**Background**

A builder of gear-driven feed axes supplies a large car maker and renegotiates its prices every year. It needs a keyed-shaft AC servo motor with a built-in angle encoder, without brake or gearbox. The motor bolts to an oil-filled gearbox and runs from the 220 V class drives and cables that the builder already uses.

**Goals**

- 1 kW at 2000 rpm: 4.77 N m continuous, 14.3 N m peak, 3000 rpm top speed, in 40 °C air without a fan.
- Drive current of 5.6 A rated and 16.8 A peak.
- Rotor inertia between 7 and 10 kg cm², to suit the drive's tuning.
- Angle to 17 bits a turn, known from switch-on. Turns need not be counted without power.
- Bearing life of 20,000 h at 2000 rpm, with 490 N across the shaft at the key's middle and 98 N along it either way.
- Price of 140 dollars ex works, falling 3 % a year for three years.

**Constraints**

- 30,000 motors a year.
- Mounting face: 130 mm square, pilot 110 h7 and 6 mm high, four M8 bolts on a 145 mm circle.
- Shaft: 22 h6, 55 mm out of the face, 47 mm usable; key 8 × 7 × 36 mm in a keyway open at the end; M6 thread 20 mm deep.
- Connectors: MIL-DTL-5015 shell 20, inserts 20-18 for power and 20-29 for signals, both on the same side. The encoder gets 5 V and answers on an RS-485 pair.
- At most 165 mm behind the mounting face, 125 mm from axis to connector top, and 7 kg.
- IP65, with gearbox oil at the shaft. All outer metal earthed through the power connector.
- The maker has turning, milling, grinding, presses, winding, moulding, painting and electronics assembly, and buys castings, forgings, extrusions, sintered parts, sheet metal, springs and rubber from regular suppliers.

# The design

**What the gearbox and the drive ask**

4.77 N m × 209 rad/s is 1.0 kW. The drive's current sets the torque constant: 4.77 / 5.6 = 0.85 N m/A.

The side load acts 37 mm in front of the face. With bearing centres at 10.5 and 97 mm behind it, the front bearing carries 490 × 134 / 86.5 = 759 N and the rear one 269 N.

**A short, fat rotor**

Torque grows with rotor diameter squared times length, inertia with the fourth power. I take 70 mm over the magnets and a 45 mm stack. At 56 mm the stack would need 70 mm, making the motor about 172 mm long, over the limit. Its inertia would fall to about 5 kg cm², under the limit.

At 70 mm the core gives ½ × 0.90 kg × (32² + 14²) mm² = 5.5 kg cm², the magnets 1.8, and shaft and rings about 0.9: 8.2 in all.

**Options weighed**

| Choice | Taken | Rejected, and why |
|---|---|---|
| Body | Extrusion between two cast shields | Body cast with its front: 1.5° of draft over 76 mm leaves 2 mm a side to bore away |
| Stator | Closed rings, wound by needle from the bore | Twelve wound segments: about a third more slot room, but 360,000 segments a year to wind and close into true rings |
| Magnets | On the surface, under a wrap | Buried: safe at high speed, but 3000 rpm pulls only 26 N on each magnet |
| Encoder | Own bearings and a spring tether | Disc straight on the shaft: aluminium outgrows steel by 0.07 mm between front bearing and encoder at 60 K, which moves the disc against its reader |

The price aim decides the stator row.

**Twelve teeth in one closed ring**

Twelve slots and ten poles let each coil sit on one tooth. A 3.2 mm lane stays open down each slot for a 2.3 mm needle. Beside it, 37 turns of 1 mm wire take 34 of 62 mm². Four coils in series make 148 turns and 0.47 Ω a phase, so rated copper loss is 3 × 5.6² × 0.47 = 44 W cold.

I estimate 32 mV a rpm in each phase, still to be tested. That gives 3 × 0.032 / 0.1047 = 0.92 N m/A before losses, and 166 V between lines at 3000 rpm, under the 220 V supply; the winding's inductive drop has still to be added. Magnets 60 K warmer give about 7 % less, 0.85 N m/A, with nothing left for losses, so the coils need more turns unless the test shows better.

The pack measures 120.2 mm and is shrunk into a 120 mm bore. The housing gains 0.0014 mm a kelvin on the steel, so the grip lasts to about 140 °C even in the widest H7 bore. It carries torque and heat; an M4 lock screw is a safeguard. The grip also springs the spigot seats open, by an estimated 0.05 to 0.07 mm, so they are bored 0.05 mm under the shields' 120.96 mm spigots.

**Magnets, cogging and wrap**

Twelve slots against ten poles cog 60 times a turn, every 6°. Two magnet rows stand 3° apart, half a step, so their main cogging cancels. The same sheet serves both rows, with one pack turned over.

A 0.25 mm glass wrap holds the magnets. Twenty at 26 N put 83 N of hoop pull on 11 mm² of it, or 7.5 MPa. The wrap runs 0.5 mm clear of the teeth.

**Holding the shaft**

The front bearing, a 6205, is fixed both ways by collar, circlip and a screwed retainer. With the shaft pulled outward, 98 N adds to the preload's 129 N. The equivalent load is 0.56 × 759 + 2 × 227 = 880 N, and (14.0 / 0.88)³ million turns last about 33,500 h at 2000 rpm. The rear 6204 slides against a wave spring, whose 129 N exceeds the 98 N thrust inward. An O-ring in its seat resists creep.

**Reading the angle**

A glass disc carries tracks of 1024, 1023 and 992 lines. Their phases identify the line, and 128 steps a line give 131,072 counts. The hub sits on a 1:10 taper, drawn up by an M4 screw. The tether holds the body against turning and yields along the shaft; slots in its wings let the encoder be phased to the magnets.

**Leads, earth and water**

Three phase leads pass a rubber grommet into a pedestal on the housing, where slack lets the connector be lifted for soldering. The earth lead's lug sits on a serrated washer that cuts through the housing's paint. Pedestal and power connector bear on bare metal, with their seals beside the joint. Five signal wires plug into the encoder board. O-rings close both spigots, the cover and the power connector; gaskets close the pedestal's foot and the signal connector. The shaft seal's sprung lip faces the gearbox oil.

**Pieces, materials and processes at 30,000 a year**

| Piece | Material | Process and what it asks |
|---|---|---|
| Front shield | A356 | Gravity die; thick corners allowed, seats turned, edge of the mounting face milled |
| Housing | 6063-T6 | Extruded; one section throughout |
| Rear shield, encoder cover, pedestal | A380 | Die-cast; even walls, draft |
| Stator and rotor sheets | M400-50A, 0.5 mm | Stamped, bonded in packs |
| Tooth insulators | PBT-GF30 V0 | Moulded; hollow saddle |
| Slot liners, phase separators | PET film | Die-cut, folded hot |
| Shaft | C45 | Turned, milled, ground between centres |
| Balance rings; retainer | 5052-H32; DC01 | Stamped flat |
| Encoder body; hub | 6061-T6; stainless 303 | Turned from bar |
| Tether | Stainless 301 | Stamped, wings bent |
| Gaskets; grommet | NBR | Die-cut; moulded |
| Encoder board | FR4 | Four layers, reflowed |
| Label; shaft cap | PET; LDPE | Die-cut; moulded |

Bearings, magnets, seals, connectors, key, disc, LED and screws are bought.

Turning the mounting face cuts into the flange's cast round. Alone, it would leave a raw edge 0.35 mm inside the 130 mm square, which can cut a fitter's hand. A 45° bevel, begun 0.8 mm inside the square, takes this edge off.

**Building and opening it**

The wound, varnished stator is shrunk into the housing. The front shield, with its bearing, is pressed onto the finished rotor, and both are guided in on a fixture against the magnets' pull. Rear shield, oil seal, pedestal and encoder follow, then the wired cover.

For service, four screws free the cover and its harness unplugs. An M6 screw in the hub's back-off thread pushes the encoder off its taper.

**Check against the brief**

| Target | Verdict |
|---|---|
| 4.77 and 14.3 N m at the drive's currents | 0.92 N m/A estimated cold and 0.85 warm, before losses; 0.85 wanted, so not shown; to be tested |
| 3000 rpm; 40 °C without fan | To be tested |
| Inertia 7 to 10 kg cm² | Met by calculation, 8.2 |
| 17 bits, known at switch-on | Provided for; accuracy to be tested |
| 20,000 h | Met for fatigue, 33,500 h; grease life to be tested |
| Face, shaft, key, connectors | Met as drawn: 130 mm square, pilot 109.98 × 6, bolts on 145; shaft 21.99 × 55, 47 usable, M6 20 deep; key 8 × 7 × 36; inserts 20-18 and 20-29 on top |
| Builder's drives and cables; 5 V, RS-485 | Wired for; pin order and protocol still to be agreed with the builder |
| 165 mm long; 125 mm high | Met, 147.5 and 112.5 |
| 7 kg | Estimated 6.25; to be weighed |
| IP65; earthing | To be tested; the signal connector sits on rubber and is earthed only through its screws, so it needs a bare seat like the power connector's |
| 140 dollars, falling 3 % a year to 128 | Still to be costed; served by closed stator rings, PET film and the extruded body |

Weak spots:

- PET film stands about 130 °C, so I cap the winding at 120 °C although its wire is class 180. No sensor watches it; the drive must estimate the heat. A wrong estimate can burn the film through and put a phase on the iron, so the drive's overload trip has to be set at 5.6 A lasting and 2 s at 16.8 A, counted as current squared times time. The builder must confirm that its drives allow this; if not, the winding needs a sensor. With the shaft held still, one phase can take √2 × 16.8 = 23.8 A. At 0.65 Ω hot that is 370 W, which warms its 148 g of copper by 6.5 K a second, or 13 K in 2 s. At 5.6 A the winding may therefore reach 107 °C; before release a heat run in 40 °C air, turning and held still, has to prove that it stays below.
- The cover seats on both its rim and the plateau inside, so only one touches first. The O-ring seals radially across the gap, but the rim must be cut back slightly, so that the screws always clamp on the plateau.
- The flange bolts have 6.6 mm from centre to body: an M8 socket head, 6.5 mm in radius, just fits, a plain washer of 8 mm does not. The notches must be deepened, unless the builder, yet to be asked, bolts without washers.
- The 8 mm key is wide for a 22 mm shaft, but the gearbox fixes it.

design.py (build123d, millimetres) builds the pieces and their assembly, and ends with product, the parts list, where each made piece names the folder of its shop programs. Its other words: bodies: what moves as one, the first standing still; joins: how the copies of a body hold; joints: a tree, each at 0 in the pose drawn; loose: taken away before the rest moves; cables: drawn only; order: each copy with the way it comes from, and how far; show: about six seconds of the product at work; stands: false if it is held, hung or bolted down; mounted: what a wall, door or bench holds; in_place: wound, tied or threaded where it sits; carries: the load of its use; yearly: how many are made in a year; spec: the ratings, loads, sizes and flows of such a product; drives: what moves each axis; tools: tool points with their payload. Part 1 of 2:

FILE: design.py
"""AC servo motor, 1 kW, 2000 rpm, 130 mm flange: 12 slots, 10 poles, 17-bit optical encoder, no brake."""
from functools import cache
from math import cos, radians, sin, sqrt, tan

from build123d import *


# Stations along the shaft, from the mounting face. Pieces round the shaft have their z along it and their y up.
AXIS_HEIGHT = 65
HOUSING_AT, REAR_AT, COVER_AT, BODY_LENGTH = 18.5, 94.5, 104.5, 147.5
POWER_AT, SIGNAL_AT = 72.5, 127.5
STACK_AT, STACK, SHEET = 33, 45, 0.5
FRONT_BEARING_AT, REAR_BEARING_AT, ENCODER_AT = 3, 90, 113
FRONT_BEARING, REAR_BEARING, ENCODER_BEARING = (25, 52, 15), (20, 47, 14), (12, 21, 5)  # 6205, 6204, 6801

# Shop practice
STOCK, FRONT_STOCK, OUTER_DRAFT, INNER_DRAFT, LEAD_IN = 0.5, 1.1, 1.5, 3, 0.5
PITCH = {2: 0.4, 2.5: 0.45, 3: 0.5, 4: 0.7, 6: 1}
CLEAR = {2: 2.2, 2.5: 2.9, 3: 3.4, 4: 4.5, 6: 6.6}
DRILL_POINT = 140

# Mounting face: 130 servo flange with a 110 h7 pilot and four M8 bolts on a circle of 145
FLANGE, FLANGE_THICK, FLANGE_CORNER, FLANGE_EDGE, FLANGE_PARTING, FLANGE_BEVEL = 130, 11.5, 11, 1.2, 1.5, 0.8
BOLT_CIRCLE, BOLT_HOLE, PILOT, PILOT_HIGH = 145, 9, 109.98, 6
PILOT_RINGS, PILOT_STEP = (50, 43, 32.5, 27.5), 1.5
TIE_CIRCLE, TIE_ANGLE, TIE_SINK_D, TIE_SINK = 138, 34, 11, 6.5
TIE_TAP = (6, 16, 20)  # thread, its depth, depth drilled
SEAL_D, SEAL_WIDE, SEAL_AT, SEAL_STOP_D = 45, 7, -5.7, 42
RETAINER_CIRCLE, RETAINER_ANGLE, BOSS_CORE = 79, 90, 5.2
RETAINER_THICK, RETAINER_BORE, RETAINER_D, RETAINER_EAR = 2.5, 45, 66, 7
RETAINER_TAP = (4, 9, 11.5)  # blind, so that nothing passes the oil seal by
RETAINER_NIP = 0.2  # the 6205 stands so far proud of its M6 seat: the retainer's ears spring down onto their bosses and clamp it
FRONT_HUB_D, FRONT_FLOOR, FRONT_RIBS, FRONT_RIB_TOP, FRONT_RIB_ROOT, RIB, RETAINER_BOSS = 60, 1, 6, 12, 1.6, 3.5, 9.5

# Housing
BODY, LOBE, LOBE_CORNER, NOTCH_FLAT, NOTCH_FILLET = 129, 88, 5, 4.5, 2
GROOVE_FIRST, GROOVE_PITCH, GROOVE_WIDE, GROOVE_DEEP, GROOVES = 23.3, 5.6, 4, 3, 3
HOUSING_LENGTH = REAR_AT - HOUSING_AT
EXTRUDED_BORE, STATOR_STOP_D, STATOR_SEAT, SPIGOT_SEAT_DEEP = 118, 119, 120, 5
SPIGOT, SPIGOT_LONG, SPIGOT_BORE = 120.96, 4.5, 114
SPIGOT_SEAT = SPIGOT - 0.05  # as bored: the shrunk stator springs both seats open, to a transition fit that centres the shields
CORD, GLAND_WIDE, GLAND_DEEP, GLAND_LAND = 1.5, 2, 1.2, 1  # O-rings and their grooves
WINDOW_AT, WINDOW_LONG, WINDOW_WIDE, LOCK_AT, EARTH_AT = 86, 6, 22, 60, 71
GROMMET_LIP, GROMMET_TOP, GROMMET_NECK, GROMMET_BEAD, GROMMET_NOSE, GROMMET_GRIP, LEAD_PITCH = 0.8, 1, 6.2, 0.5, 1.5, 0.15, 7
LABEL_AT, LABEL_LONG, LABEL_WIDE, LABEL_THICK = 35.5, 26, 50, 0.2

# Rear shield
REAR_THICK, REAR_EDGE, REAR_SEAT, REAR_SEAT_REACH = COVER_AT - REAR_AT, 1, 6.5, 7.5
REAR_WALL, REAR_HUB_D, REAR_RIBS, REAR_RIB_TOP, REAR_RIB_ROOT, REAR_POCKET, REAR_SHAFT_HOLE = 3.5, 54.5, 8, 1.5, 0.6, 4.5, 20
PLATEAU, PLATEAU_HIGH, COVER_SEAT, REAR_SLIP, WAVE_GAP = 66.96, 4, 67, 0.02, 2
CREEP_RING_AT = 96  # an O-ring in the seat lets the 6204 slide but not creep round
COVER_SCREW_CIRCLE, COVER_TAP = 58, (3, 8.5, 8.5)

# Encoder cover
COVER_LENGTH, COVER_D, COVER_DRAFT, COVER_EDGE = BODY_LENGTH - COVER_AT, 70, 1, 0.6
COVER_RIB_PLACES, COVER_RIBS, COVER_RIB_HIGH, COVER_RIB_WIDE = 28, 22, 1.6, (3.4, 2.2)
TOWER_WIDE, TOWER_TOP, TOWER_BLEND = 38.6, 50, 3
COVER_END, COVER_TUBE, COVER_RECESS, COVER_TUBE_FLOOR, WELL, WELL_BAY, TOWER_POCKET = 3, 9.6, 6.4, 4, 32, 23, 4.5

# Power pedestal
PEDESTAL_FOOT, PEDESTAL_FOOT_THICK, PEDESTAL_BODY, PEDESTAL_TOP, PEDESTAL_DRAFT = (44, 52.6), 3, (40.4, 43.6), 91, 2
PEDESTAL_SCREWS, PEDESTAL_EDGE, FLUTE_D, FLUTE_MOUTH, RAMP_LONG, RAMP_HIGH = (24.6, 43), 0.9, 6.6, 9.5, 9.5, 5.5
PEDESTAL_TAP, PEDESTAL_ROOF, PEDESTAL_HOLE, PEDESTAL_ROOM = (3, 5.8, 6.6), 3.5, 29.4, (35, 26, 13, 35)
PAD_D, SPOT_D, SPOT_DEEP, SHELL_RING_SEAT = 6, 6.5, 0.2, 33.2  # bare metal joints that earth pedestal and receptacle
FOOT_GASKET, FOOT_GASKET_SET, FLANGE_GASKET, FLANGE_GASKET_SET = 1.5, 1.15, 0.6, 0.5  # free and squeezed
PEDESTAL_BASE = BODY / 2 + FOOT_GASKET_SET
PEDESTAL_HIGH, PAD_HIGH = PEDESTAL_TOP - PEDESTAL_BASE, FOOT_GASKET_SET + SPOT_DEEP

# Receptacles: MIL-DTL-5015, shell 20, coupling thread 1 1/4-18 UNEF
SHELL_FLANGE, SHELL_FLANGE_THICK, SHELL_HOLES, SHELL_THREAD, SHELL_PITCH, SHELL_HIGH = 38, 2.3, 29.4, 31.75, 25.4 / 18, 21.5
SHELL_BORE, INSERT_TOP, SHELL_BACK_D, SHELL_BACK, PIN_TOP, CUP_END = 27.5, 4, 28.6, 5.5, 16, -10
SHELL_TAP = (2.5, 6, 8)
LARGE_PIN, SMALL_PIN, POWER_PIN_CIRCLE, SIGNAL_PIN_CIRCLES = 2.4, 1.6, 16, (18, 9)

# Shaft: end 22 h6 with a DIN 6885 key 8 x 7 and an M6 centre thread
SHAFT_END, SHAFT_OUT, SHAFT_USABLE, SHAFT_TAP = 21.99, 55, 47, (6, 20, 24)
KEY_WIDE, KEY_HIGH, KEY_LONG, KEYWAY_FLOOR = 8, 7, 36, 7
KEY_SCREW_AT, KEY_SCREW_SEAT, KEY_TAP = -25, 3.8, (3, 5.5, 7)  # DIN 6885 holding screw
SEAL_TRACK, BEARING_GRIP, CLIP_GROOVE_D, CLIP_GROOVE, CLIP_THICK = 24.96, 0.01, 23.9, 1.3, 1.2  # DIN 471
COLLAR_D, CORE_BORE, CORE_GRIP, REAR_SHOULDER_D, NECK_D = 32, 28, 0.06, 25, 16
TONGUE_WIDE, TONGUE_R, TONGUE_PLAY, CORE_KEYWAY_FLOOR = 4, 12.9, 0.05, 12.7  # key of the rotor's sheets
TAPER_AT, TAPER_D, TAPER_LONG, TAPER, TAIL_TAP = 111.5, 9, 14, 1 / 10, (4, 10, 13)
CAP_D, CAP_WALL, CAP_END, CAP_DRAFT, CAP_RIDGE, CAP_RIDGE_TOP = 24.2, 1.3, -59, 0.5, 11, 18
CAP_SKIRT_D, CAP_BRIM, CAP_CONE_AT, CAP_MOUTH_AT, CAP_DIMPLE, CAP_PIP = 40, 1.3, -11.5, -6.2, (3, 0.3), 1.4

# Stator and rotor
SLOTS, POLES, STATOR_BORE = 12, 10, 71.5
STATOR_GRIP = 0.2  # shrunk in at 200 C; the housing gains 0.0014 a kelvin on the steel, so an H7 bore grips up to 140 C
TOOTH, TIP_BACK, SLOT_FLOOR, PUNCH_CORNER, NOTCH_WIDE, NOTCH_DEEP = 11, 37.5, 52, 0.4, 6, 2.5
SLOT_MOUTH = 3.2  # a lane of this width stays open down the whole slot, for a winding needle of 2.3
FILM, FILM_BEND, LINER_PLAY, LINER_OUT = 0.25, 0.3, 0.02, 2.5
SADDLE, SADDLE_CORNER, CHEEK, CHEEK_HIGH, END_TURN, TAB_LONG, INSULATOR_PLAY = 3.5, 1, 1.3, 8.5, 4.5, 3, 0.05
CORE_D, MAGNET, MAGNET_EDGE, MAGNET_WIDE, MAGNET_CROWN, ROW_SKEW, WRAP = 64, 3, 1.2, 18, 12, 3, 0.25
MAGNET_LONG = 22  # each row lies against its balance ring; the gap between the rows takes the tolerance of packs and magnets
NIB_WIDE, NIB_HIGH, RING_D, RING_THICK, RING_HOLE, RING_HOLE_CIRCLE = 1.6, 0.8, 69, 3, 5, 50
SHEETS = round(STACK / SHEET)
STACK_END = STACK_AT + STACK

# Encoder
ENCODER_D, ENCODER_LONG, DISC_ROOM_D, DISC_ROOM_DEEP, ENCODER_RIB, ENCODER_RIB_D = 45, 18.5, 35, 5, 1.5, 18
LEAF_ROOM_WIDE, LEAF_ROOM_DEEP, BOARD_LIFT, BOARD_POST_ANGLE, RIM_CUT = 27, 1.5, 1.2, 18, 8
DISC_D, DISC_BORE, DISC_THICK, DISC_AT, TRACK_R, LED_ANGLE, LED_SEAT = 33.2, 12, 1, 129.1, 14.5, 225, 5
DISC_SHIFT = 0.2  # room to centre the disc by its tracks
HUB_END, HUB_WEB, HUB_SHOULDER_D, HUB_FLANGE_D, BOND_GAP = 130.5, 4, 14.5, 20, 0.02
BACK_OFF = 6  # an M6 screw in place of the M4, whose wide head covers this thread, pushes the hub off its taper
BOARD_THICK, BOARD_HOLE, BOARD_SCREW_CIRCLE, BOARD_SCREW_ANGLE, BOARD_TAP = 1.6, 10, 39.6, 30, (2, 5.5, 7.5)
SOCKET_R, SOCKET = 18.5, (9.5, 4.1, 4.3)
TETHER_THICK, TETHER_BEND, TETHER_RING, TETHER_WING, TETHER_KNEE, TETHER_TIP = 0.3, 1.2, (16, 23), 14, 20, 32
TETHER_EAR, TETHER_SCREW_CIRCLE, TETHER_TRAVEL, TETHER_TAP = 7, 33, 5, (2.5, 6, 8)
PLATEAU_AT = COVER_AT + PLATEAU_HIGH
BOARD_AT = ENCODER_AT + ENCODER_LONG

LEAD, LINK, LAMP_PAD_R, LAMP_PAD_SPREAD, LAMP_DODGE = 2, 1.6, 19.8, 4, 20  # wiring
SPRING_WASHERS = {2.5: (5.1, 0.6), 3: (5.6, 1), 6: (9.9, 1.6)}  # outside, thickness
SEALING_RING, EARTH_WASHER = (3.5, 6, 1), (4.3, 8, 0.5)  # DIN 7603 and DIN 6798: bore, outside, thickness


def polar(r, angle):
    return r * cos(radians(angle)), r * sin(radians(angle))


def circle_of(d, count, first=0):
    return [polar(d / 2, first + 360 * k / count) for k in range(count)]


def corners_of(long, wide):
    return [(sx * long / 2, sy * wide / 2) for sx, sy in ((1, 1), (-1, 1), (-1, -1), (1, -1))]


def turned(points, angle):
    c, s = polar(1, angle)
    return [(x * c - y * s, x * s + y * c, *rest) for x, y, *rest in points]


def fourfold(quarter):
    """The outline that has this first quadrant, mirrored about both axes."""
    half = quarter + mirrored(quarter)
    return half + [(-x, -y, *rest) for x, y, *rest in half]


def inset(points, by):
    """The same anticlockwise outline, moved inward."""
    moved = []
    for before, (x, y, r), after in zip(points[-1:] + points, points, points[1:] + points[:1]):
        a, b = (Vector(x, y) - Vector(before[:2])).normalized(), (Vector(after[:2]) - Vector(x, y)).normalized()
        step = Vector(-a.Y - b.Y, a.X + b.X) * (by / (1 + a.dot(b)))
        moved.append((x + step.X, y + step.Y, r - by if a.cross(b).Z > 0 else r + by))
    return moved


def mirrored(points):
    return [(-x, *rest) for x, *rest in reversed(points)]


def lean(depth, draft):
    return depth * tan(radians(draft))


BOLTS = circle_of(BOLT_CIRCLE, 4, 45)
TIES = circle_of(TIE_CIRCLE, 4, TIE_ANGLE)
RETAINER_SCREWS = circle_of(RETAINER_CIRCLE, 3, RETAINER_ANGLE)
COVER_SCREWS = circle_of(COVER_SCREW_CIRCLE, 4, 45)
WING_SCREWS = circle_of(COVER_SCREW_CIRCLE, 2)
TETHER_SCREWS = circle_of(TETHER_SCREW_CIRCLE, 2, 90)
BOARD_SCREWS = circle_of(BOARD_SCREW_CIRCLE, 3, BOARD_SCREW_ANGLE)
FOOT_SCREWS = corners_of(*PEDESTAL_SCREWS)
SHELL_SCREWS = corners_of(SHELL_HOLES, SHELL_HOLES)
POWER_PINS = dict(zip("HABCDEFG", circle_of(POWER_PIN_CIRCLE, 8)), I=(0, 0))  # insert 20-18
SIGNAL_PINS = dict(zip("ABCDEFGHJKLMNPRST", circle_of(SIGNAL_PIN_CIRCLES[0], 11, 16) + circle_of(SIGNAL_PIN_CIRCLES[1], 5, -108) + [(0, 0)]))  # insert 20-29
PHASE_PINS = "FIB"


def outline(points):
    """A sketch from corners (x, y) or (x, y, radius)."""
    if sum(a[0] * b[1] - b[0] * a[1] for a, b in zip(points, points[1:] + points[:1])) < 0:
        points = points[::-1]
    with BuildSketch() as sketch:
        Polygon(*[p[:2] for p in points], align=None)
        for radius in sorted({p[2] for p in points if p[2:] and p[2]}):
            spots = [Vector(p[:2]) for p in points if p[2:] == (radius,)]
            fillet([v for v in sketch.vertices() if any((Vector(v) - s).length < 1e-5 for s in spots)], radius)
    return sketch.sketch


def section(points):
    """A half section (r, z) to revolve about z."""
    return Plane.XZ * outline(points)


def drilled(d, depth):
    """A blind hole with its drill point, from z = 0 downward."""
    with BuildPart() as hole:
        revolve(section([(0, 0), (d / 2, 0), (d / 2, -depth), (0, -depth - d / 2 / tan(radians(DRILL_POINT / 2)))]), Axis.Z)
    return hole.part


def tapped(d, thread, depth):
    with BuildPart() as hole:
        add(drilled(d - PITCH[d], depth))
        Cylinder(d / 2, thread, align=HANGING)
    return hole.part


STANDING, HANGING = (Align.CENTER, Align.CENTER, Align.MIN), (Align.CENTER, Align.CENTER, Align.MAX)
FLIP = Rot(180, 0, 0)


def body_corners(grow=0, grooves=False):
    """Section of the body: a square with notches for the mounting bolts. The top has a wider panel for label and pedestal."""
    half, lobe, points = BODY / 2 + grow, LOBE / 2 + grow, []
    for side in range(4):
        bands = [GROOVE_FIRST + k * GROOVE_PITCH for k in range(side == 1, GROOVES)] if grooves else []
        edge = [(half, -lobe, LOBE_CORNER + grow)]
        for middle in sorted(s * b for b in bands for s in (-1, 1)):
            low, high, floor, root = middle - GROOVE_WIDE / 2, middle + GROOVE_WIDE / 2, half - GROOVE_DEEP, GROOVE_WIDE / 2 - 0.4
            edge += [(half, low, 0.5), (floor, low, root), (floor, high, root), (half, high, 0.5)]
        edge += [(half, lobe, LOBE_CORNER + grow), (lobe + NOTCH_FLAT, lobe, NOTCH_FILLET), (lobe, lobe + NOTCH_FLAT, NOTCH_FILLET)]
        points += turned(edge, 90 * side)
    return points


def gland(d, z):
    """Section of an O-ring groove in a spigot of diameter d, from z upward."""
    return [(d / 2 - GLAND_DEEP, z), (d / 2 + 1, z), (d / 2 + 1, z + GLAND_WIDE), (d / 2 - GLAND_DEEP, z + GLAND_WIDE)]


def lobe_pockets(face, floor):
    """Cored pockets in the rear shield's joint face, which the housing covers: a small one beside each screw, a large one in each free corner."""
    wall = BODY / 2 - GROOVE_DEEP - 0.3
    small = [(wall, 15, 1.2), (wall, 31.5, 1.5), (54.2, 31.5, 1.5)]
    large = [(wall, -15, 1.2), (55.5, -28.5, 10), (46, -41, 1.5), (wall, -41, 2.5)]
    with BuildPart() as pockets:
        for side in range(4):
            for mouth in (turned(small, 90 * side), turned(large, 90 * side)):
                loft([Plane.XY.offset(face) * outline(mouth), Plane.XY.offset(floor) * outline(inset(mouth, lean(abs(floor - face), INNER_DRAFT)))], ruled=True)
    return pockets.part


# ---------------------------------------------------------------- front shield
FRONT_BEARING_END = FRONT_BEARING_AT + FRONT_BEARING[2]
FRONT_HUB_END, FRONT_SEAT_D = FRONT_BEARING_END - RETAINER_NIP, FRONT_BEARING[1] - BEARING_GRIP
FRONT_SPIGOT_END = HOUSING_AT + SPIGOT_LONG
FRONT_GLAND_AT = HOUSING_AT + GLAND_LAND
SEAL_FLOOR = SEAL_AT + SEAL_WIDE
CORNER_REACH = FLANGE / sqrt(2)
# Turned contours (r, z), each in the order of the cut
FRONT_FACE = [(PILOT / 2 - LEAD_IN, -PILOT_HIGH), (PILOT / 2, LEAD_IN - PILOT_HIGH), (PILOT / 2, 0), (CORNER_REACH, 0)]
FRONT_SEAL_BORE = [(SEAL_D / 2 + LEAD_IN, -PILOT_HIGH), (SEAL_D / 2, LEAD_IN - PILOT_HIGH), (SEAL_D / 2, SEAL_FLOOR), (SEAL_STOP_D / 2 - 2, SEAL_FLOOR)]
FRONT_SPIGOT = [(SPIGOT_BORE / 2 - 1, FRONT_SPIGOT_END), (SPIGOT / 2 - LEAD_IN, FRONT_SPIGOT_END), (SPIGOT / 2, FRONT_SPIGOT_END - LEAD_IN), (SPIGOT / 2, HOUSING_AT), (CORNER_REACH, HOUSING_AT)]
FRONT_SEAT = [(RETAINER_CIRCLE / 2 + RETAINER_BOSS / 2 + 1, FRONT_HUB_END), (FRONT_SEAT_D / 2 + LEAD_IN, FRONT_HUB_END), (FRONT_SEAT_D / 2, FRONT_HUB_END - LEAD_IN),
              (FRONT_SEAT_D / 2, FRONT_BEARING_AT), (SEAL_STOP_D / 2, FRONT_BEARING_AT), (SEAL_STOP_D / 2, SEAL_FLOOR - 1.5)]


@cache
def front_shield_casting():
    # The flange's solid corners are too thick for pressure die casting, so it is poured in a gravity die
    rim, ring, boss, nose = PILOT_RINGS
    face, step, floor = -PILOT_HIGH, PILOT_STEP - PILOT_HIGH, 2 * PILOT_STEP - PILOT_HIGH
    joint, hub_top, spigot_top, seat = HOUSING_AT + FRONT_STOCK, FRONT_HUB_END + FRONT_STOCK, FRONT_SPIGOT_END + FRONT_STOCK, FRONT_SEAT_D / 2 - FRONT_STOCK
    pilot, spigot, seal, stop = PILOT / 2 + FRONT_STOCK, SPIGOT / 2 + FRONT_STOCK, SEAL_D / 2 - FRONT_STOCK, SEAL_STOP_D / 2 - FRONT_STOCK
    with BuildPart() as shield:
        with BuildSketch(Plane.XY.offset(FLANGE_PARTING)) as flange:
            RectangleRounded(FLANGE, FLANGE, FLANGE_CORNER)
        extrude(amount=FLANGE_THICK - FLANGE_PARTING, taper=OUTER_DRAFT)
        fillet(shield.faces().sort_by(Axis.Z)[-1].edges(), FLANGE_EDGE)
        extrude(Plane.XY.offset(FLANGE_PARTING) * outline(body_corners((FLANGE - BODY) / 2)), joint - FLANGE_PARTING, taper=OUTER_DRAFT)
        extrude(flange.sketch, -FLANGE_PARTING - FRONT_STOCK, taper=OUTER_DRAFT)
        fillet(shield.faces().sort_by(Axis.Z)[0].edges(), FLANGE_EDGE + FRONT_STOCK)
        # Pilot with its stepped face, and the spigot
        revolve(section([(0, face), (nose - 0.4, face, 0.8), (nose, step, 0.8), (boss - 0.4, step, 0.8), (boss, floor, 0.8), (ring, floor, 0.8), (ring + 0.4, step, 0.8),
                         (rim, step, 0.8), (rim + 0.4, face, 0.8), (pilot, face), (pilot + 0.3, -FRONT_STOCK), (pilot + 0.3, HOUSING_AT),
                         (spigot + 0.3, HOUSING_AT), (spigot, spigot_top), (0, spigot_top)]), Axis.Z)
        # Room for the end turns, round the bearing hub
        wall = SPIGOT_BORE / 2 - lean(spigot_top - 4, INNER_DRAFT)
        revolve(section([(0, spigot_top), (0, hub_top), (FRONT_HUB_D / 2, hub_top), (FRONT_HUB_D / 2 + lean(hub_top - FRONT_FLOOR, INNER_DRAFT), FRONT_FLOOR, 2),
                         (ring, FRONT_FLOOR), (rim, FRONT_FLOOR - 1, 2), (wall, 4, 2), (SPIGOT_BORE / 2, spigot_top)]), Axis.Z, mode=Mode.SUBTRACT)
        # Ribs, and bosses for the retainer's screws
        with BuildSketch(Plane.XY.offset(FRONT_FLOOR - 1.5)):
            with PolarLocations((FRONT_HUB_D + SPIGOT_BORE) / 4, FRONT_RIBS, RETAINER_ANGLE):
                Rectangle((SPIGOT_BORE - FRONT_HUB_D) / 2 + 3, RIB + 0.5)
        extrude(amount=FRONT_RIB_TOP - FRONT_FLOOR + 1.5, taper=INNER_DRAFT)
        fillet(shield.edges(Select.NEW), FRONT_RIB_ROOT)
        with Locations([(x, y, FRONT_FLOOR - 1) for x, y in RETAINER_SCREWS]):
            Cone(RETAINER_BOSS / 2, RETAINER_BOSS / 2 - lean(hub_top, INNER_DRAFT), hub_top - FRONT_FLOOR + 1, align=STANDING)
        # Cored bores, and a blind core in each boss
        revolve(section([(0, face), (seal, face), (seal - 0.4, SEAL_FLOOR - FRONT_STOCK), (stop - 0.3, SEAL_FLOOR - FRONT_STOCK), (stop, FRONT_BEARING_AT + FRONT_STOCK),
                         (seat - 0.65, FRONT_BEARING_AT + FRONT_STOCK, 1.6), (seat, hub_top), (0, hub_top)]), Axis.Z, mode=Mode.SUBTRACT)
        with Locations([(x, y, floor) for x, y in RETAINER_SCREWS]):
            Cone(BOSS_CORE / 2, BOSS_CORE / 2 - 0.5, 6, align=STANDING, mode=Mode.SUBTRACT)
    return shield.part


def flange_bevel():
    """Milled round the mounting face, where turning cuts into the cast round and leaves a raw edge."""
    square = [(x, y, FLANGE_CORNER) for x, y in corners_of(FLANGE, FLANGE)]
    with BuildPart() as bevel:
        Box(FLANGE + 4, FLANGE + 4, 2)
        loft([Plane.XY.offset(z) * outline(inset(square, FLANGE_BEVEL - z)) for z in (-1, 1)], ruled=True, mode=Mode.SUBTRACT)
    return bevel.part


def make_front_shield():
    with BuildPart() as shield:
        add(front_shield_casting())
        for cut in (FRONT_FACE + [(CORNER_REACH, -PILOT_HIGH)], FRONT_SEAL_BORE + [(SEAL_STOP_D / 2 - 2, -PILOT_HIGH)],
                    FRONT_SPIGOT + [(CORNER_REACH, FRONT_SPIGOT_END + 2), (FRONT_SPIGOT[0][0], FRONT_SPIGOT_END + 2)],
                    FRONT_SEAT + [(0, SEAL_FLOOR - 1.5), (0, FRONT_HUB_END + 2), (FRONT_SEAT[0][0], FRONT_HUB_END + 2)], gland(SPIGOT, FRONT_GLAND_AT)):
            revolve(section(cut), Axis.Z, mode=Mode.SUBTRACT)
        add(flange_bevel(), mode=Mode.SUBTRACT)
        with Locations(BOLTS):
            Cylinder(BOLT_HOLE / 2, FLANGE_THICK, align=STANDING, mode=Mode.SUBTRACT)
        with Locations([Pos(x, y) * FLIP for x, y in TIES]):
            CounterBoreHole(CLEAR[6] / 2, TIE_SINK_D / 2, TIE_SINK, HOUSING_AT)
        with Locations([(x, y, FRONT_HUB_END) for x, y in RETAINER_SCREWS]):
            add(tapped(*RETAINER_TAP), mode=Mode.SUBTRACT)
    return shield.part


# ---------------------------------------------------------------- housing
STATOR_STOP_AT = STACK_END - HOUSING_AT
HOUSING_FRONT_BORE = [(SPIGOT_SEAT / 2 + 0.4, 0), (SPIGOT_SEAT / 2, 0.9), (SPIGOT_SEAT / 2, SPIGOT_SEAT_DEEP), (STATOR_SEAT / 2, SPIGOT_SEAT_DEEP + 1.5),
                      (STATOR_SEAT / 2, STATOR_STOP_AT), (STATOR_STOP_D / 2, STATOR_STOP_AT), (STATOR_STOP_D / 2, HOUSING_LENGTH - SPIGOT_SEAT_DEEP)]
HOUSING_REAR_BORE = [(r, HOUSING_LENGTH - z) for r, z in HOUSING_FRONT_BORE[:3]]
HOUSING_TOP = Plane((0, BODY / 2, -HOUSING_AT), x_dir=(0, 0, 1), z_dir=(0, 1, 0))  # x: station along the shaft


def make_housing():
    with BuildPart() as housing:
        extrude(outline(body_corners(grooves=True)), HOUSING_LENGTH)
        revolve(section([(0, 0)] + HOUSING_FRONT_BORE + HOUSING_REAR_BORE[::-1] + [(0, HOUSING_LENGTH)]), Axis.Z, mode=Mode.SUBTRACT)
        with Locations([Pos(x, y) * FLIP for x, y in TIES] + [Pos(x, y, HOUSING_LENGTH) for x, y in TIES]):
            add(tapped(*TIE_TAP), mode=Mode.SUBTRACT)
        # Under the pedestal: window for the phase leads, threads and bare spot faces for the foot, the stator's lock screw and the earth lug
        with BuildSketch(HOUSING_TOP):
            with Locations((WINDOW_AT, 0)):
                SlotOverall(WINDOW_WIDE, WINDOW_LONG, rotation=90)
        extrude(amount=-8, mode=Mode.SUBTRACT)
        with Locations([HOUSING_TOP * Pos(POWER_AT + x, y) for x, y in FOOT_SCREWS]):
            add(tapped(*PEDESTAL_TAP), mode=Mode.SUBTRACT)
            Cylinder(SPOT_D / 2, SPOT_DEEP, align=HANGING, mode=Mode.SUBTRACT)
        with Locations([HOUSING_TOP * Pos(x, 0) for x in (LOCK_AT, EARTH_AT)]):
            Cylinder(2, 8, align=HANGING, mode=Mode.SUBTRACT)
    return housing.part


def make_grommet():
    """Lines the window and grips the three phase leads; its bead springs out under the housing's wall."""
    with BuildPart() as grommet:
        for z, grow, amount, taper in ((0, GROMMET_LIP, GROMMET_TOP, 3), (0, GROMMET_GRIP, -GROMMET_NECK, 0.6), (-GROMMET_NECK, GROMMET_BEAD, -GROMMET_NOSE, 25)):
            with BuildSketch(Plane.XY.offset(z)):
                SlotOverall(WINDOW_WIDE + 2 * grow, WINDOW_LONG + 2 * grow, rotation=90)
            extrude(amount=amount, taper=taper)
        with GridLocations(0, LEAD_PITCH, 1, 3):
            Hole(LEAD / 2 - GROMMET_GRIP)
    return grommet.part


def make_label():
    with BuildPart() as label:
        with BuildSketch():
            RectangleRounded(LABEL_LONG, LABEL_WIDE, 1)
        extrude(amount=LABEL_THICK)
    return label.part


# ---------------------------------------------------------------- rear shield
PLATEAU_TOP = REAR_THICK + PLATEAU_HIGH
REAR_HUB_END = REAR_BEARING_AT - REAR_AT
REAR_SEAT_D = REAR_BEARING[1] + REAR_SLIP
REAR_SEAT_FLOOR = REAR_HUB_END + REAR_BEARING[2] + WAVE_GAP
REAR_GLAND_AT, PLATEAU_GLAND_AT, CREEP_GLAND_AT = -GLAND_LAND - GLAND_WIDE, REAR_THICK + 0.8, CREEP_RING_AT - REAR_AT
CREEP_GLAND_D = REAR_SEAT_D + 2 * GLAND_DEEP
REAR_SPIGOT = [(r, HOUSING_AT - z) for r, z in FRONT_SPIGOT]
REAR_BORE = [(REAR_HUB_D / 2 + 1, REAR_HUB_END), (REAR_SEAT_D / 2 + LEAD_IN, REAR_HUB_END), (REAR_SEAT_D / 2, REAR_HUB_END + LEAD_IN), (REAR_SEAT_D / 2, REAR_SEAT_FLOOR), (REAR_SHAFT_HOLE / 2 - 1, REAR_SEAT_FLOOR)]
REAR_PLATEAU = [(REAR_SHAFT_HOLE / 2 - 1, PLATEAU_TOP), (PLATEAU / 2 - 0.4, PLATEAU_TOP), (PLATEAU / 2, PLATEAU_TOP - 0.4), (PLATEAU / 2, REAR_THICK), (COVER_D / 2 + 1, REAR_THICK)]


@cache
def rear_shield_casting():
    floor, top, end, seat = REAR_THICK - REAR_WALL, PLATEAU_TOP + STOCK, REAR_HUB_END - STOCK, REAR_SEAT_D / 2 - 0.3
    with BuildPart() as shield:
        extrude(Plane.XY.offset(-STOCK) * outline(body_corners()), REAR_THICK + STOCK, taper=OUTER_DRAFT)
        fillet(shield.faces().sort_by(Axis.Z)[-1].edges(), REAR_EDGE)
        # Sunk seats for the screw heads
        x, y = TIES[0]
        for side in range(4):
            seat_corners = [(x - REAR_SEAT_REACH, y - REAR_SEAT_REACH, 6), (BODY, y - REAR_SEAT_REACH), (BODY, LOBE / 2 + 1), (x - REAR_SEAT_REACH, LOBE / 2 + 1)]
            extrude(Plane.XY.offset(REAR_THICK) * outline(turned(seat_corners, 90 * side)), REAR_THICK - REAR_SEAT, dir=(0, 0, -1), taper=5, mode=Mode.SUBTRACT)
        revolve(section([(0, end), (SPIGOT / 2 + 0.3, end), (SPIGOT / 2 + 0.6, -STOCK), (SPIGOT / 2 + 0.6, 0), (PLATEAU / 2 + 0.6, 0), (PLATEAU / 2 + 0.6, REAR_THICK), (PLATEAU / 2 + 0.3, top), (0, top)]), Axis.Z)
        # Room for the end turns and their links, round the bearing hub
        revolve(section([(REAR_HUB_D / 2, end), (SPIGOT_BORE / 2, end), (SPIGOT_BORE / 2 - lean(floor - end, INNER_DRAFT), floor, 2), (REAR_HUB_D / 2 + lean(floor - end, INNER_DRAFT), floor, 0.8)]), Axis.Z, mode=Mode.SUBTRACT)
        with BuildSketch(Plane.XY.offset(floor + 0.5)):
            with PolarLocations((REAR_HUB_D + SPIGOT_BORE) / 4, REAR_RIBS, 180 / REAR_RIBS):
                Rectangle((SPIGOT_BORE - REAR_HUB_D) / 2 + 2, RIB)
        extrude(amount=REAR_RIB_TOP - floor - 0.5, taper=5)
        fillet(shield.edges(Select.NEW), REAR_RIB_ROOT)
        revolve(section([(0, end), (seat, end), (seat - 0.65, REAR_SEAT_FLOOR - STOCK, 0.8), (REAR_SHAFT_HOLE / 2 + 0.4, REAR_SEAT_FLOOR - STOCK), (REAR_SHAFT_HOLE / 2, top), (0, top)]), Axis.Z, mode=Mode.SUBTRACT)
        add(lobe_pockets(-STOCK, REAR_POCKET), mode=Mode.SUBTRACT)
        with Locations([(x, y, -STOCK) for x, y in TIES]):
            Cone(CLEAR[6] / 2 - 0.2, CLEAR[6] / 2 - 0.7, REAR_SEAT + STOCK, align=STANDING, mode=Mode.SUBTRACT)
    return shield.part


def make_rear_shield():
    low, high = REAR_HUB_END - 1, PLATEAU_TOP + 1
    with BuildPart() as shield:
        add(rear_shield_casting())
        for contour, open_to in ((REAR_SPIGOT, low), (REAR_BORE, low), (REAR_PLATEAU, high)):
            revolve(section(contour + [(contour[-1][0], open_to), (contour[0][0], open_to)]), Axis.Z, mode=Mode.SUBTRACT)
        for groove in (gland(SPIGOT, REAR_GLAND_AT), gland(PLATEAU, PLATEAU_GLAND_AT)):
            revolve(section(groove), Axis.Z, mode=Mode.SUBTRACT)
        with Locations((0, 0, CREEP_GLAND_AT)):
            Cylinder(CREEP_GLAND_D / 2, GLAND_WIDE, align=STANDING, mode=Mode.SUBTRACT)
        with Locations(TIES):
            Cylinder(CLEAR[6] / 2, REAR_SEAT, align=STANDING, mode=Mode.SUBTRACT)
        with Locations([(x, y, PLATEAU_TOP) for x, y in COVER_SCREWS + WING_SCREWS]):
            add(tapped(*COVER_TAP), mode=Mode.SUBTRACT)
    return shield.part


# ---------------------------------------------------------------- encoder cover
TOWER = Plane((0, TOWER_TOP, SIGNAL_AT - COVER_AT), x_dir=(0, 0, 1), z_dir=(0, 1, 0))
COVER_ROOM_D = COVER_SEAT - 0.7
COVER_SCREW_SEAT = PLATEAU_HIGH + COVER_TUBE_FLOOR


def cover_well(above=2):
    """The shaft through the tower that a slide forms, with a boss left in each corner."""
    corners = fourfold([(WELL / 2, WELL_BAY / 2, 1.8), (WELL_BAY / 2, WELL_BAY / 2, 2.4), (WELL_BAY / 2, WELL / 2, 1.8)])
    with BuildPart() as well:
        loft([TOWER.offset(above) * outline(corners), TOWER.offset(-TOWER_TOP / 2) * outline(inset(corners, lean(above + TOWER_TOP / 2, 2)))], ruled=True)
    return well.part


@cache
def cover_room():
    """The hollow that the core forms: room for the encoder between four screw tubes."""
    depth = COVER_LENGTH - COVER_END
    with BuildPart() as room:
        revolve(section([(0, -STOCK), (COVER_ROOM_D / 2, -STOCK), (COVER_ROOM_D / 2 - lean(depth, OUTER_DRAFT), depth, 1), (0, depth)]), Axis.Z)
        for z, d in ((PLATEAU_HIGH - STOCK, COVER_TUBE), (depth + 1, COVER_TUBE + 2 * lean(depth, OUTER_DRAFT))):
            with BuildSketch(Plane.XY.offset(z)):
                with Locations((COVER_SCREW_CIRCLE / 2 + 4, 0)):
                    SlotCenterToCenter(8, d)
        tube = loft(ruled=True, mode=Mode.PRIVATE)
        with PolarLocations(0, 4, 45):
            add(tube, mode=Mode.SUBTRACT)
    return room.part


def cover_pocket():
    """Cores out the tower's front, where it lies against the rear shield."""
    half, top = TOWER_WIDE / 2 - 2, TOWER_TOP - 2.5
    mouth = [(half, top, 2), (-half, top, 2), (-half, 31.5, 2), (0, 38, 30), (half, 31.5, 2)]
    with BuildPart() as pocket:
        loft([Plane.XY.offset(-STOCK) * outline(mouth), Plane.XY.offset(TOWER_POCKET) * outline(inset(mouth, 0.4))], ruled=True)
    return pocket.part


@cache
def cover_casting():
    long, spread = COVER_LENGTH + STOCK, lean(COVER_LENGTH + STOCK, COVER_DRAFT)
    with BuildPart() as cover:
        with Locations(Pos(0, 0, -STOCK) * Rot(0, 0, 90)):
            Cone(COVER_D / 2 + spread, COVER_D / 2, long, align=STANDING)
        with BuildSketch(Plane.XY.offset(-STOCK)):
            RectangleRounded(TOWER_WIDE + 2 * spread, TOWER_TOP + 0.3 + spread, 1.2, align=(Align.CENTER, Align.MIN))
        extrude(amount=long, taper=COVER_DRAFT)
        fillet(cover.edges(Select.NEW).filter_by(lambda edge: edge.bounding_box().size.Z > COVER_LENGTH), TOWER_BLEND)
        fillet(cover.faces().sort_by(Axis.Z)[-1].edges(), COVER_EDGE)
        ends = zip((-STOCK, COVER_LENGTH), (spread, 0), COVER_RIB_WIDE)
        rib = loft([Pos(COVER_D / 2 + out + COVER_RIB_HIGH - wide / 2, 0, z) * Face(Wire.make_circle(wide / 2)) for z, out, wide in ends], mode=Mode.PRIVATE)
        with PolarLocations(0, COVER_RIBS, 135, 360 * COVER_RIBS / COVER_RIB_PLACES):
            add(rib)
        for hollow in (cover_room(), cover_well(), cover_pocket()):
            add(hollow, mode=Mode.SUBTRACT)
        with Locations([(x, y, COVER_SCREW_SEAT) for x, y in COVER_SCREWS]):
            Cone(COVER_RECESS / 2, COVER_RECESS / 2 + lean(COVER_LENGTH - COVER_SCREW_SEAT, OUTER_DRAFT), COVER_LENGTH - COVER_SCREW_SEAT, align=STANDING, mode=Mode.SUBTRACT)
    return cover.part


def make_cover():
    with BuildPart() as cover:
        add(cover_casting())
        split(bisect_by=Plane.XY)
        split(bisect_by=TOWER, keep=Keep.BOTTOM)
        revolve(section([(0, 0), (COVER_SEAT / 2 + LEAD_IN, 0), (COVER_SEAT / 2, LEAD_IN), (COVER_SEAT / 2, PLATEAU_HIGH), (0, PLATEAU_HIGH)]), Axis.Z, mode=Mode.SUBTRACT)
        with Locations(COVER_SCREWS):
            Cylinder(CLEAR[3] / 2, COVER_SCREW_SEAT, align=STANDING, mode=Mode.SUBTRACT)
        with Locations([TOWER * Pos(x, y) for x, y in SHELL_SCREWS]):
            add(tapped(*SHELL_TAP), mode=Mode.SUBTRACT)
    return cover.part


# ---------------------------------------------------------------- power pedestal and gaskets
def pedestal_room():
    """The hollow for the leads, with a bay between each pair of flutes, and the hole for the receptacle."""
    long, wide, bay, across = PEDESTAL_ROOM
    roof = PEDESTAL_HIGH - PEDESTAL_ROOF
    walls = fourfold([(long / 2, wide / 2, 3), (bay / 2 + 5, wide / 2, 2), (bay / 2, across / 2, 3)])
    with BuildPart() as room:
        loft([Plane.XY.offset(z) * outline(inset(walls, lean(z + STOCK, 2.2))) for z in (-STOCK, roof)], ruled=True)
        with Locations((0, 0, roof - 1)):
            Cone(PEDESTAL_HOLE / 2 + 0.3, PEDESTAL_HOLE / 2, PEDESTAL_ROOF + STOCK + 1, align=STANDING)
    return room.part


@cache
def pedestal_casting():
    (sx, sy), (half_long, half_wide), top = FOOT_SCREWS[0], (v / 2 for v in PEDESTAL_BODY), PEDESTAL_HIGH + STOCK
    with BuildPart() as pedestal:
        with BuildSketch(Plane.XY.offset(-STOCK)):
            RectangleRounded(*PEDESTAL_FOOT, 3)
        extrude(amount=PEDESTAL_FOOT_THICK + STOCK, taper=INNER_DRAFT)
        flute = [(sx + FLUTE_MOUTH / 2, half_wide, 1), (sx + FLUTE_D / 2 - 0.6, sy - FLUTE_D / 2, 2.5), (sx - FLUTE_D / 2 + 0.6, sy - FLUTE_D / 2, 2.5), (sx - FLUTE_MOUTH / 2, half_wide, 1)]
        rise = lean(top - PEDESTAL_FOOT_THICK, PEDESTAL_DRAFT)
        foot = [(half_long, half_wide, 1.8)] + flute
        head = [(half_long - rise, half_wide - rise, 1.2)] + [(x + k * rise / 2, y - rise, r) for (x, y, r), k in zip(flute, (0, 1, -1, -1))]
        loft([Plane.XY.offset(z) * outline(fourfold(q)) for z, q in ((PEDESTAL_FOOT_THICK, foot), (top, head))], ruled=True)
        fillet(pedestal.faces().sort_by(Axis.Z)[-1].edges(), PEDESTAL_EDGE)
        # A ramp between each pair of flutes stiffens the foot
        for side in (1, -1):
            loft([Pos(0, side * y, z) * outline(corners_of(w, d)) for y, z, w, d in ((half_wide + 1, PEDESTAL_FOOT_THICK, RAMP_LONG + 0.6, 5), (half_wide - 0.6, PEDESTAL_FOOT_THICK + RAMP_HIGH, RAMP_LONG, 1))], ruled=True)
        # Four pads stand on the housing, metal on metal, and set the gasket's squeeze
        with Locations([(x, y, -STOCK) for x, y in FOOT_SCREWS]):
            Cone(PAD_D / 2 + 0.3, PAD_D / 2 + STOCK, PAD_HIGH, align=HANGING)
        add(pedestal_room(), mode=Mode.SUBTRACT)
    return pedestal.part


def make_pedestal():
    with BuildPart() as pedestal:
        add(pedestal_casting())
        split(bisect_by=Plane.XY)
        split(bisect_by=Plane.XY.offset(PEDESTAL_HIGH), keep=Keep.BOTTOM)
        with Locations([(x, y, -PAD_HIGH) for x, y in FOOT_SCREWS]):
            Cylinder(PAD_D / 2, PAD_HIGH, align=STANDING)
            Cylinder(CLEAR[3] / 2, PAD_HIGH + PEDESTAL_FOOT_THICK, align=STANDING, mode=Mode.SUBTRACT)
        # The receptacle's O-ring lies sunk, so that its flange bears on the metal round it
        with Locations((0, 0, PEDESTAL_HIGH)):
            Cylinder(SHELL_RING_SEAT / 2, GLAND_DEEP, align=HANGING, mode=Mode.SUBTRACT)
        with Locations([(x, y, PEDESTAL_HIGH) for x, y in SHELL_SCREWS]):
            add(tapped(*SHELL_TAP), mode=Mode.SUBTRACT)
    return pedestal.part


def pad_notch():
    (x, y), half, edge = FOOT_SCREWS[0], SPOT_D / 2 + 0.2, PEDESTAL_FOOT[1] / 2
    return [(x + half, edge, 0.5), (x + half, y - half, 3), (x - half, y - half, 3), (x - half, edge, 0.5)]


FOOT_GASKET_EDGE = fourfold([(PEDESTAL_FOOT[0] / 2, PEDESTAL_FOOT[1] / 2, 3)] + pad_notch())
FOOT_GASKET_WINDOW = [(x, y, 4) for x, y in corners_of(PEDESTAL_ROOM[0], 29)]
FLANGE_GASKET_EDGE = [(x, y, 3.5) for x, y in corners_of(TOWER_WIDE, TOWER_WIDE)]
FLANGE_GASKET_SCREW = 3


def make_foot_gasket():
    with BuildPart() as gasket:
        extrude(outline(FOOT_GASKET_EDGE), FOOT_GASKET)
        extrude(outline(FOOT_GASKET_WINDOW), FOOT_GASKET, mode=Mode.SUBTRACT)
    return gasket.part

def make_flange_gasket():
    with BuildPart() as gasket:
        extrude(outline(FLANGE_GASKET_EDGE), FLANGE_GASKET)
        Hole(PEDESTAL_HOLE / 2)
        with Locations(SHELL_SCREWS):
            Hole(FLANGE_GASKET_SCREW / 2)
    return gasket.part


# ---------------------------------------------------------------- shaft and rotor
CORE_SEAT_AT, CORE_SEAT_END = STACK_AT - RING_THICK, STACK_END + RING_THICK
REAR_JOURNAL_END = REAR_BEARING_AT + REAR_BEARING[2] + 0.5
SHAFT_TAIL = TAPER_AT + TAPER_LONG
FRONT_JOURNAL, REAR_JOURNAL, CORE_SEAT = FRONT_BEARING[0] + BEARING_GRIP, REAR_BEARING[0] + BEARING_GRIP, CORE_BORE + CORE_GRIP
CLIP_AT = FRONT_BEARING_AT - CLIP_GROOVE
SHAFT_SHOULDER = SHAFT_USABLE - SHAFT_OUT


def taper_r(x):
    return (TAPER_D - (x - TAPER_AT) * TAPER) / 2


# Each half from its end to the collar, (r, z)
SHAFT_FRONT = [(SHAFT_END / 2 - 0.8, -SHAFT_OUT), (SHAFT_END / 2, 0.8 - SHAFT_OUT), (SHAFT_END / 2, SHAFT_SHOULDER), (SEAL_TRACK / 2 - 0.6, SHAFT_SHOULDER), (SEAL_TRACK / 2, SHAFT_SHOULDER + 1.5),
               (SEAL_TRACK / 2, CLIP_AT + 0.5), (FRONT_JOURNAL / 2, CLIP_AT + 0.7), (FRONT_JOURNAL / 2, FRONT_BEARING_END), (COLLAR_D / 2 - 0.3, FRONT_BEARING_END), (COLLAR_D / 2, FRONT_BEARING_END + 0.3), (COLLAR_D / 2, CORE_SEAT_AT)]
SHAFT_REAR = [(taper_r(SHAFT_TAIL) - 0.3, SHAFT_TAIL), (taper_r(SHAFT_TAIL - 0.3), SHAFT_TAIL - 0.3), (taper_r(TAPER_AT - 1), TAPER_AT - 1), (NECK_D / 2 - 0.3, TAPER_AT - 1), (NECK_D / 2, TAPER_AT - 1.3),
              (NECK_D / 2, REAR_JOURNAL_END), (REAR_JOURNAL / 2 - LEAD_IN, REAR_JOURNAL_END), (REAR_JOURNAL / 2, REAR_JOURNAL_END - LEAD_IN), (REAR_JOURNAL / 2, REAR_BEARING_AT),
              (REAR_SHOULDER_D / 2 - 0.3, REAR_BEARING_AT), (REAR_SHOULDER_D / 2, REAR_BEARING_AT - 0.3), (REAR_SHOULDER_D / 2, CORE_SEAT_END + 1.5), (CORE_SEAT / 2 - LEAD_IN, CORE_SEAT_END + 1.5),
              (CORE_SEAT / 2, CORE_SEAT_END), (CORE_SEAT / 2, CORE_SEAT_AT)]
SHAFT_CENTRE, TAIL_CENTRE = 7.4, 4.6  # mouths of the 60 degree centres
CORE_KEYWAY = TONGUE_WIDE + TONGUE_PLAY


def make_shaft():
    with BuildPart() as shaft:
        revolve(section([(0, -SHAFT_OUT)] + SHAFT_FRONT + SHAFT_REAR[::-1] + [(0, SHAFT_TAIL)]), Axis.Z)
        revolve(section([(CLIP_GROOVE_D / 2, CLIP_AT), (COLLAR_D, CLIP_AT), (COLLAR_D, FRONT_BEARING_AT), (CLIP_GROOVE_D / 2, FRONT_BEARING_AT)]), Axis.Z, mode=Mode.SUBTRACT)
        with BuildSketch(Plane((0, KEYWAY_FLOOR, -SHAFT_OUT), x_dir=(0, 0, 1), z_dir=(0, 1, 0))):
            SlotOverall(2 * KEY_LONG, KEY_WIDE)
        extrude(amount=KEY_HIGH, mode=Mode.SUBTRACT)
        with BuildSketch(Plane((0, CORE_KEYWAY_FLOOR, REAR_BEARING_AT), x_dir=(0, 0, 1), z_dir=(0, 1, 0))):
            SlotCenterToCenter(2 * (REAR_BEARING_AT - STACK_AT), CORE_KEYWAY)
        extrude(amount=KEY_HIGH, mode=Mode.SUBTRACT)
        with Locations(Plane((0, KEYWAY_FLOOR, KEY_SCREW_AT), z_dir=(0, 1, 0))):
            add(tapped(*KEY_TAP), mode=Mode.SUBTRACT)
        for end, thread, mouth in ((Pos(0, 0, -SHAFT_OUT) * FLIP, SHAFT_TAP, SHAFT_CENTRE), (Pos(0, 0, SHAFT_TAIL), TAIL_TAP, TAIL_CENTRE)):
            with Locations(end):
                add(tapped(*thread), mode=Mode.SUBTRACT)
                Cone(0, mouth / 2, mouth / 2 / tan(radians(30)), align=HANGING, mode=Mode.SUBTRACT)
    return shaft.part


def make_key():
    with BuildPart() as key:
        with BuildSketch():
            SlotOverall(2 * KEY_LONG, KEY_WIDE)
            split(bisect_by=Plane.YZ)
        extrude(amount=KEY_HIGH)
        chamfer(key.faces().sort_by(Axis.Z)[-1].edges(), 0.3)
        with Locations((SHAFT_OUT + KEY_SCREW_AT, 0, KEY_HIGH)):
            CounterBoreHole(CLEAR[3] / 2, 3, KEY_HIGH - KEY_SCREW_SEAT)
    return key.part


NIB_ANGLES = [360 * (k + 0.5) / POLES - ROW_SKEW / 2 for k in range(POLES)]


def make_rotor_lamination():
    """The poles stand half the skew off the tongue, so that a pack that is turned over gives the second row."""
    with BuildPart() as lamination:
        with BuildSketch():
            Circle(CORE_D / 2)
            with PolarLocations(CORE_D / 2, POLES, NIB_ANGLES[0]):  # nibs that space the magnets
                RectangleRounded(2 * NIB_HIGH, NIB_WIDE, PUNCH_CORNER)
            Circle(CORE_BORE / 2, mode=Mode.SUBTRACT)
            with Locations((0, TONGUE_R)):
                RectangleRounded(TONGUE_WIDE, TONGUE_WIDE, PUNCH_CORNER, align=(Align.CENTER, Align.MIN))
        extrude(amount=SHEET)
    return lamination.part


def make_magnet():
    """Thinner toward its edges, for a sinusoidal field."""
    inner, outer, half = CORE_D / 2, CORE_D / 2 + MAGNET, MAGNET_WIDE / 2
    foot, edge = (sqrt(inner**2 - half**2), half), (sqrt((inner + MAGNET_EDGE) ** 2 - half**2), half)
    with BuildPart() as magnet:
        with BuildSketch():
            with BuildLine():
                CenterArc((0, 0), inner, 0, Vector(1, 0).get_angle(Vector(foot)))
                Line(foot, edge)
                crown = CenterArc((0, 0), outer, 0, MAGNET_CROWN / 2)
                TangentArc(crown @ 1, edge, tangent=crown % 1)
                mirror(about=Plane.XZ)
            make_face()
        extrude(amount=MAGNET_LONG, dir=(0, 0, 1))
    return magnet.part


def make_balance_ring():
    with BuildPart() as ring:
        with BuildSketch():
            Circle(RING_D / 2)
            Circle(CORE_BORE / 2, mode=Mode.SUBTRACT)
            with PolarLocations(RING_HOLE_CIRCLE / 2, POLES):  # take the balancing putty
                Circle(RING_HOLE / 2, mode=Mode.SUBTRACT)
        extrude(amount=RING_THICK)
    return ring.part


RETAINER_EDGE = [corner for k in range(3) for corner in turned(
    [(*polar(RETAINER_D / 2 * 1.1, -60), 40), (RETAINER_D / 2 - 1, -RETAINER_EAR - 4, 8), (RETAINER_CIRCLE / 2 + RETAINER_EAR, -RETAINER_EAR + 1, 5),
     (RETAINER_CIRCLE / 2 + RETAINER_EAR, RETAINER_EAR - 1, 5), (RETAINER_D / 2 - 1, RETAINER_EAR + 4, 8)], RETAINER_ANGLE + 120 * k)]


def make_retainer():
    with BuildPart() as retainer:
        extrude(outline(RETAINER_EDGE), RETAINER_THICK)
        Hole(RETAINER_BORE / 2)
        with Locations(RETAINER_SCREWS):
            Hole(CLEAR[4] / 2)
    return retainer.part


def cap_sleeve(inset):
    """The sleeve with its ridge over the key and its brimmed skirt; inset by the wall, it is the hollow."""
    end, r = CAP_END + inset, CAP_D / 2 - inset
    cone, brim_at = CAP_SKIRT_D / 2 - CAP_BRIM, CAP_MOUTH_AT - CAP_WALL
    slope = (cone - CAP_D / 2) / (brim_at - CAP_CONE_AT)
    knee = CAP_CONE_AT + inset * (sqrt(1 + slope**2) - 1) / slope
    lip = [(cone - CAP_WALL / 2, CAP_MOUTH_AT)] if inset else [(cone, brim_at), (CAP_SKIRT_D / 2 - 0.1, brim_at), (CAP_SKIRT_D / 2, CAP_MOUTH_AT)]
    with BuildPart() as sleeve:
        revolve(section([(0, end), (r + lean(inset, CAP_DRAFT), end, 1.5 - inset), (r + lean(knee - CAP_END, CAP_DRAFT), knee, 1.5 + inset), *lip, (0, CAP_MOUTH_AT)]), Axis.Z)
        grow = lean(CAP_MOUTH_AT - end, CAP_DRAFT)
        with BuildSketch(Plane.XY.offset(CAP_MOUTH_AT)):
            RectangleRounded(CAP_RIDGE - 2 * inset + 2 * grow, CAP_RIDGE_TOP - inset + grow, 2.2 - inset, align=(Align.CENTER, Align.MIN))
        extrude(amount=end - CAP_MOUTH_AT, taper=CAP_DRAFT)
    return sleeve.part


def make_shaft_cap():
    with BuildPart() as cap:
        add(cap_sleeve(0))
        add(cap_sleeve(CAP_WALL), mode=Mode.SUBTRACT)
        # The gate's pip stands in a dimple
        d, deep = CAP_DIMPLE
        revolve(section([(CAP_PIP / 2, CAP_END), (d / 2, CAP_END), (d / 2 - deep, CAP_END + deep), (CAP_PIP / 2 + 0.05, CAP_END + deep)]), Axis.Z, mode=Mode.SUBTRACT)
    return cap.part


# ---------------------------------------------------------------- stator
HALF_SLOT = 180 / SLOTS
STATOR_D = STATOR_SEAT + STATOR_GRIP


def slot_middle(y, short=0):
    """How far the middle of the slot lies from a tooth that stands along y, less a distance square to it."""
    return y * tan(radians(HALF_SLOT)) - short / cos(radians(HALF_SLOT))


def slot_corners():
    """The slot right of the upright tooth, open to the bore."""
    inside = STATOR_BORE / 2 - 3
    side = turned([(slot_middle(inside, SLOT_MOUTH / 2), inside, PUNCH_CORNER), (slot_middle(TIP_BACK, SLOT_MOUTH / 2), TIP_BACK, PUNCH_CORNER),
                   (TOOTH / 2, TIP_BACK, PUNCH_CORNER), (TOOTH / 2, SLOT_FLOOR, PUNCH_CORNER)], HALF_SLOT)
    apex = [(0, SLOT_FLOOR / cos(radians(HALF_SLOT)), PUNCH_CORNER)]
    return turned(side + apex + [(-x, y, r) for x, y, r in reversed(side)], -HALF_SLOT)


NOTCH_CORNERS = [(x, y + (STATOR_SEAT - NOTCH_DEEP + 1) / 2, PUNCH_CORNER) for x, y in corners_of(NOTCH_WIDE, NOTCH_DEEP + 1)]


def make_stator_lamination():
    """One closed ring, wound by needle from the bore. The notches take the winding fixture, the insulators' tabs and the lock screw."""
    with BuildPart() as lamination:
        with BuildSketch():
            Circle(STATOR_D / 2)
            Circle(STATOR_BORE / 2, mode=Mode.SUBTRACT)
            with PolarLocations(0, SLOTS):
                add(outline(slot_corners()), mode=Mode.SUBTRACT)
                add(outline(NOTCH_CORNERS), mode=Mode.SUBTRACT)
        extrude(amount=SHEET)
    return lamination.part


LINER_LONG, COIL_LONG = STACK + 2 * LINER_OUT, STACK + 2 * (SADDLE + END_TURN)
SEPARATOR_LONG = COIL_LONG - 2
COIL_FLANK, COIL_LOW, COIL_HIGH = TOOTH / 2 + LINER_PLAY + FILM, TIP_BACK + LINER_PLAY + 2 * FILM, SLOT_FLOOR - LINER_PLAY - FILM


def liner_path():
    """Middle of the film in a slot that stands along y: from lip to lip, over both flanks and the floor."""
    gap = LINER_PLAY + FILM / 2
    flank, low, high = TOOTH / 2 + gap, TIP_BACK + gap, SLOT_FLOOR - gap
    side = turned([(slot_middle(TIP_BACK, SLOT_MOUTH / 2), low), (flank, low), (flank, high)], HALF_SLOT)
    return side + [(0, high / cos(radians(HALF_SLOT)))] + mirrored(side)


def separator_path():
    """Middle of the film: an arch that fills the needle's lane, on two feet between the coils and the liner's lips."""
    low, wall = COIL_LOW - FILM / 2, (SLOT_MOUTH - FILM) / 2
    side = turned([(COIL_FLANK + FILM_BEND, low), (slot_middle(low, wall), low)], HALF_SLOT) + [(-wall, COIL_HIGH + 1)]
    return side + mirrored(side)


def folded_film(path):
    """Section of a film that is folded along this middle line."""
    with BuildSketch() as film:
        with BuildLine():
            FilletPolyline(*path, radius=FILM_BEND + FILM / 2)
        trace(line_width=FILM)
    return film.sketch


def make_slot_liner():
    """One film round the whole slot. It stands 2.5 out of each end of the stack, the creepage from wire to iron."""
    with BuildPart() as liner:
        extrude(folded_film(liner_path()), LINER_LONG / 2, both=True)
    return liner.part


def make_separator():
    """Slid in after winding: it parts two phases, and its feet lap the liner's lips by 2.5 and close the slot."""
    with BuildPart() as separator:
        extrude(folded_film(separator_path()), SEPARATOR_LONG / 2, both=True)
    return separator.part


def saddle_hollow():
    with BuildPart() as hollow:
        with BuildSketch():
            with Locations((0, (TIP_BACK + SLOT_FLOOR) / 2)):
                RectangleRounded(TOOTH - 2 * CHEEK, SLOT_FLOOR - TIP_BACK - CHEEK, 0.6)
        extrude(amount=SADDLE - CHEEK, taper=1)
    return hollow.part


def make_insulator():
    """A saddle on the tooth's end, between two cheeks that hold the end turns; a tab in the lamination's notch locates it."""
    flank, low, high = TOOTH / 2, TIP_BACK - INSULATOR_PLAY, SLOT_FLOOR + INSULATOR_PLAY
    tab_wide, tab_at = NOTCH_WIDE - 4 * INSULATOR_PLAY, STATOR_SEAT / 2 - NOTCH_DEEP + INSULATOR_PLAY
    with BuildPart() as insulator:
        saddle = [(-flank, 0), (flank, 0), (flank - 0.05, SADDLE, SADDLE_CORNER), (0.05 - flank, SADDLE, SADDLE_CORNER)]
        extrude(Plane.XZ.offset(-high - CHEEK / 2) * outline(saddle), high - low + CHEEK)
        for half, y in ((slot_middle(low, SLOT_MOUTH / 2), low - CHEEK / 2), (slot_middle(high, SLOT_MOUTH / 2), high + CHEEK / 2)):
            with BuildSketch():
                with Locations((0, y)):
                    Rectangle(2 * half, CHEEK)
            extrude(amount=CHEEK_HIGH, taper=1)
        for y, end in ((high + CHEEK / 2, CHEEK), (tab_at, -TAB_LONG)):
            root = [(u, v + (y + tab_at + CHEEK) / 2, PUNCH_CORNER) for u, v in corners_of(tab_wide, tab_at + CHEEK - y)]
            loft([outline(root), Plane.XY.offset(end) * outline(inset(root, lean(abs(end), 1)))], ruled=True)
        add(saddle_hollow(), mode=Mode.SUBTRACT)
    return insulator.part
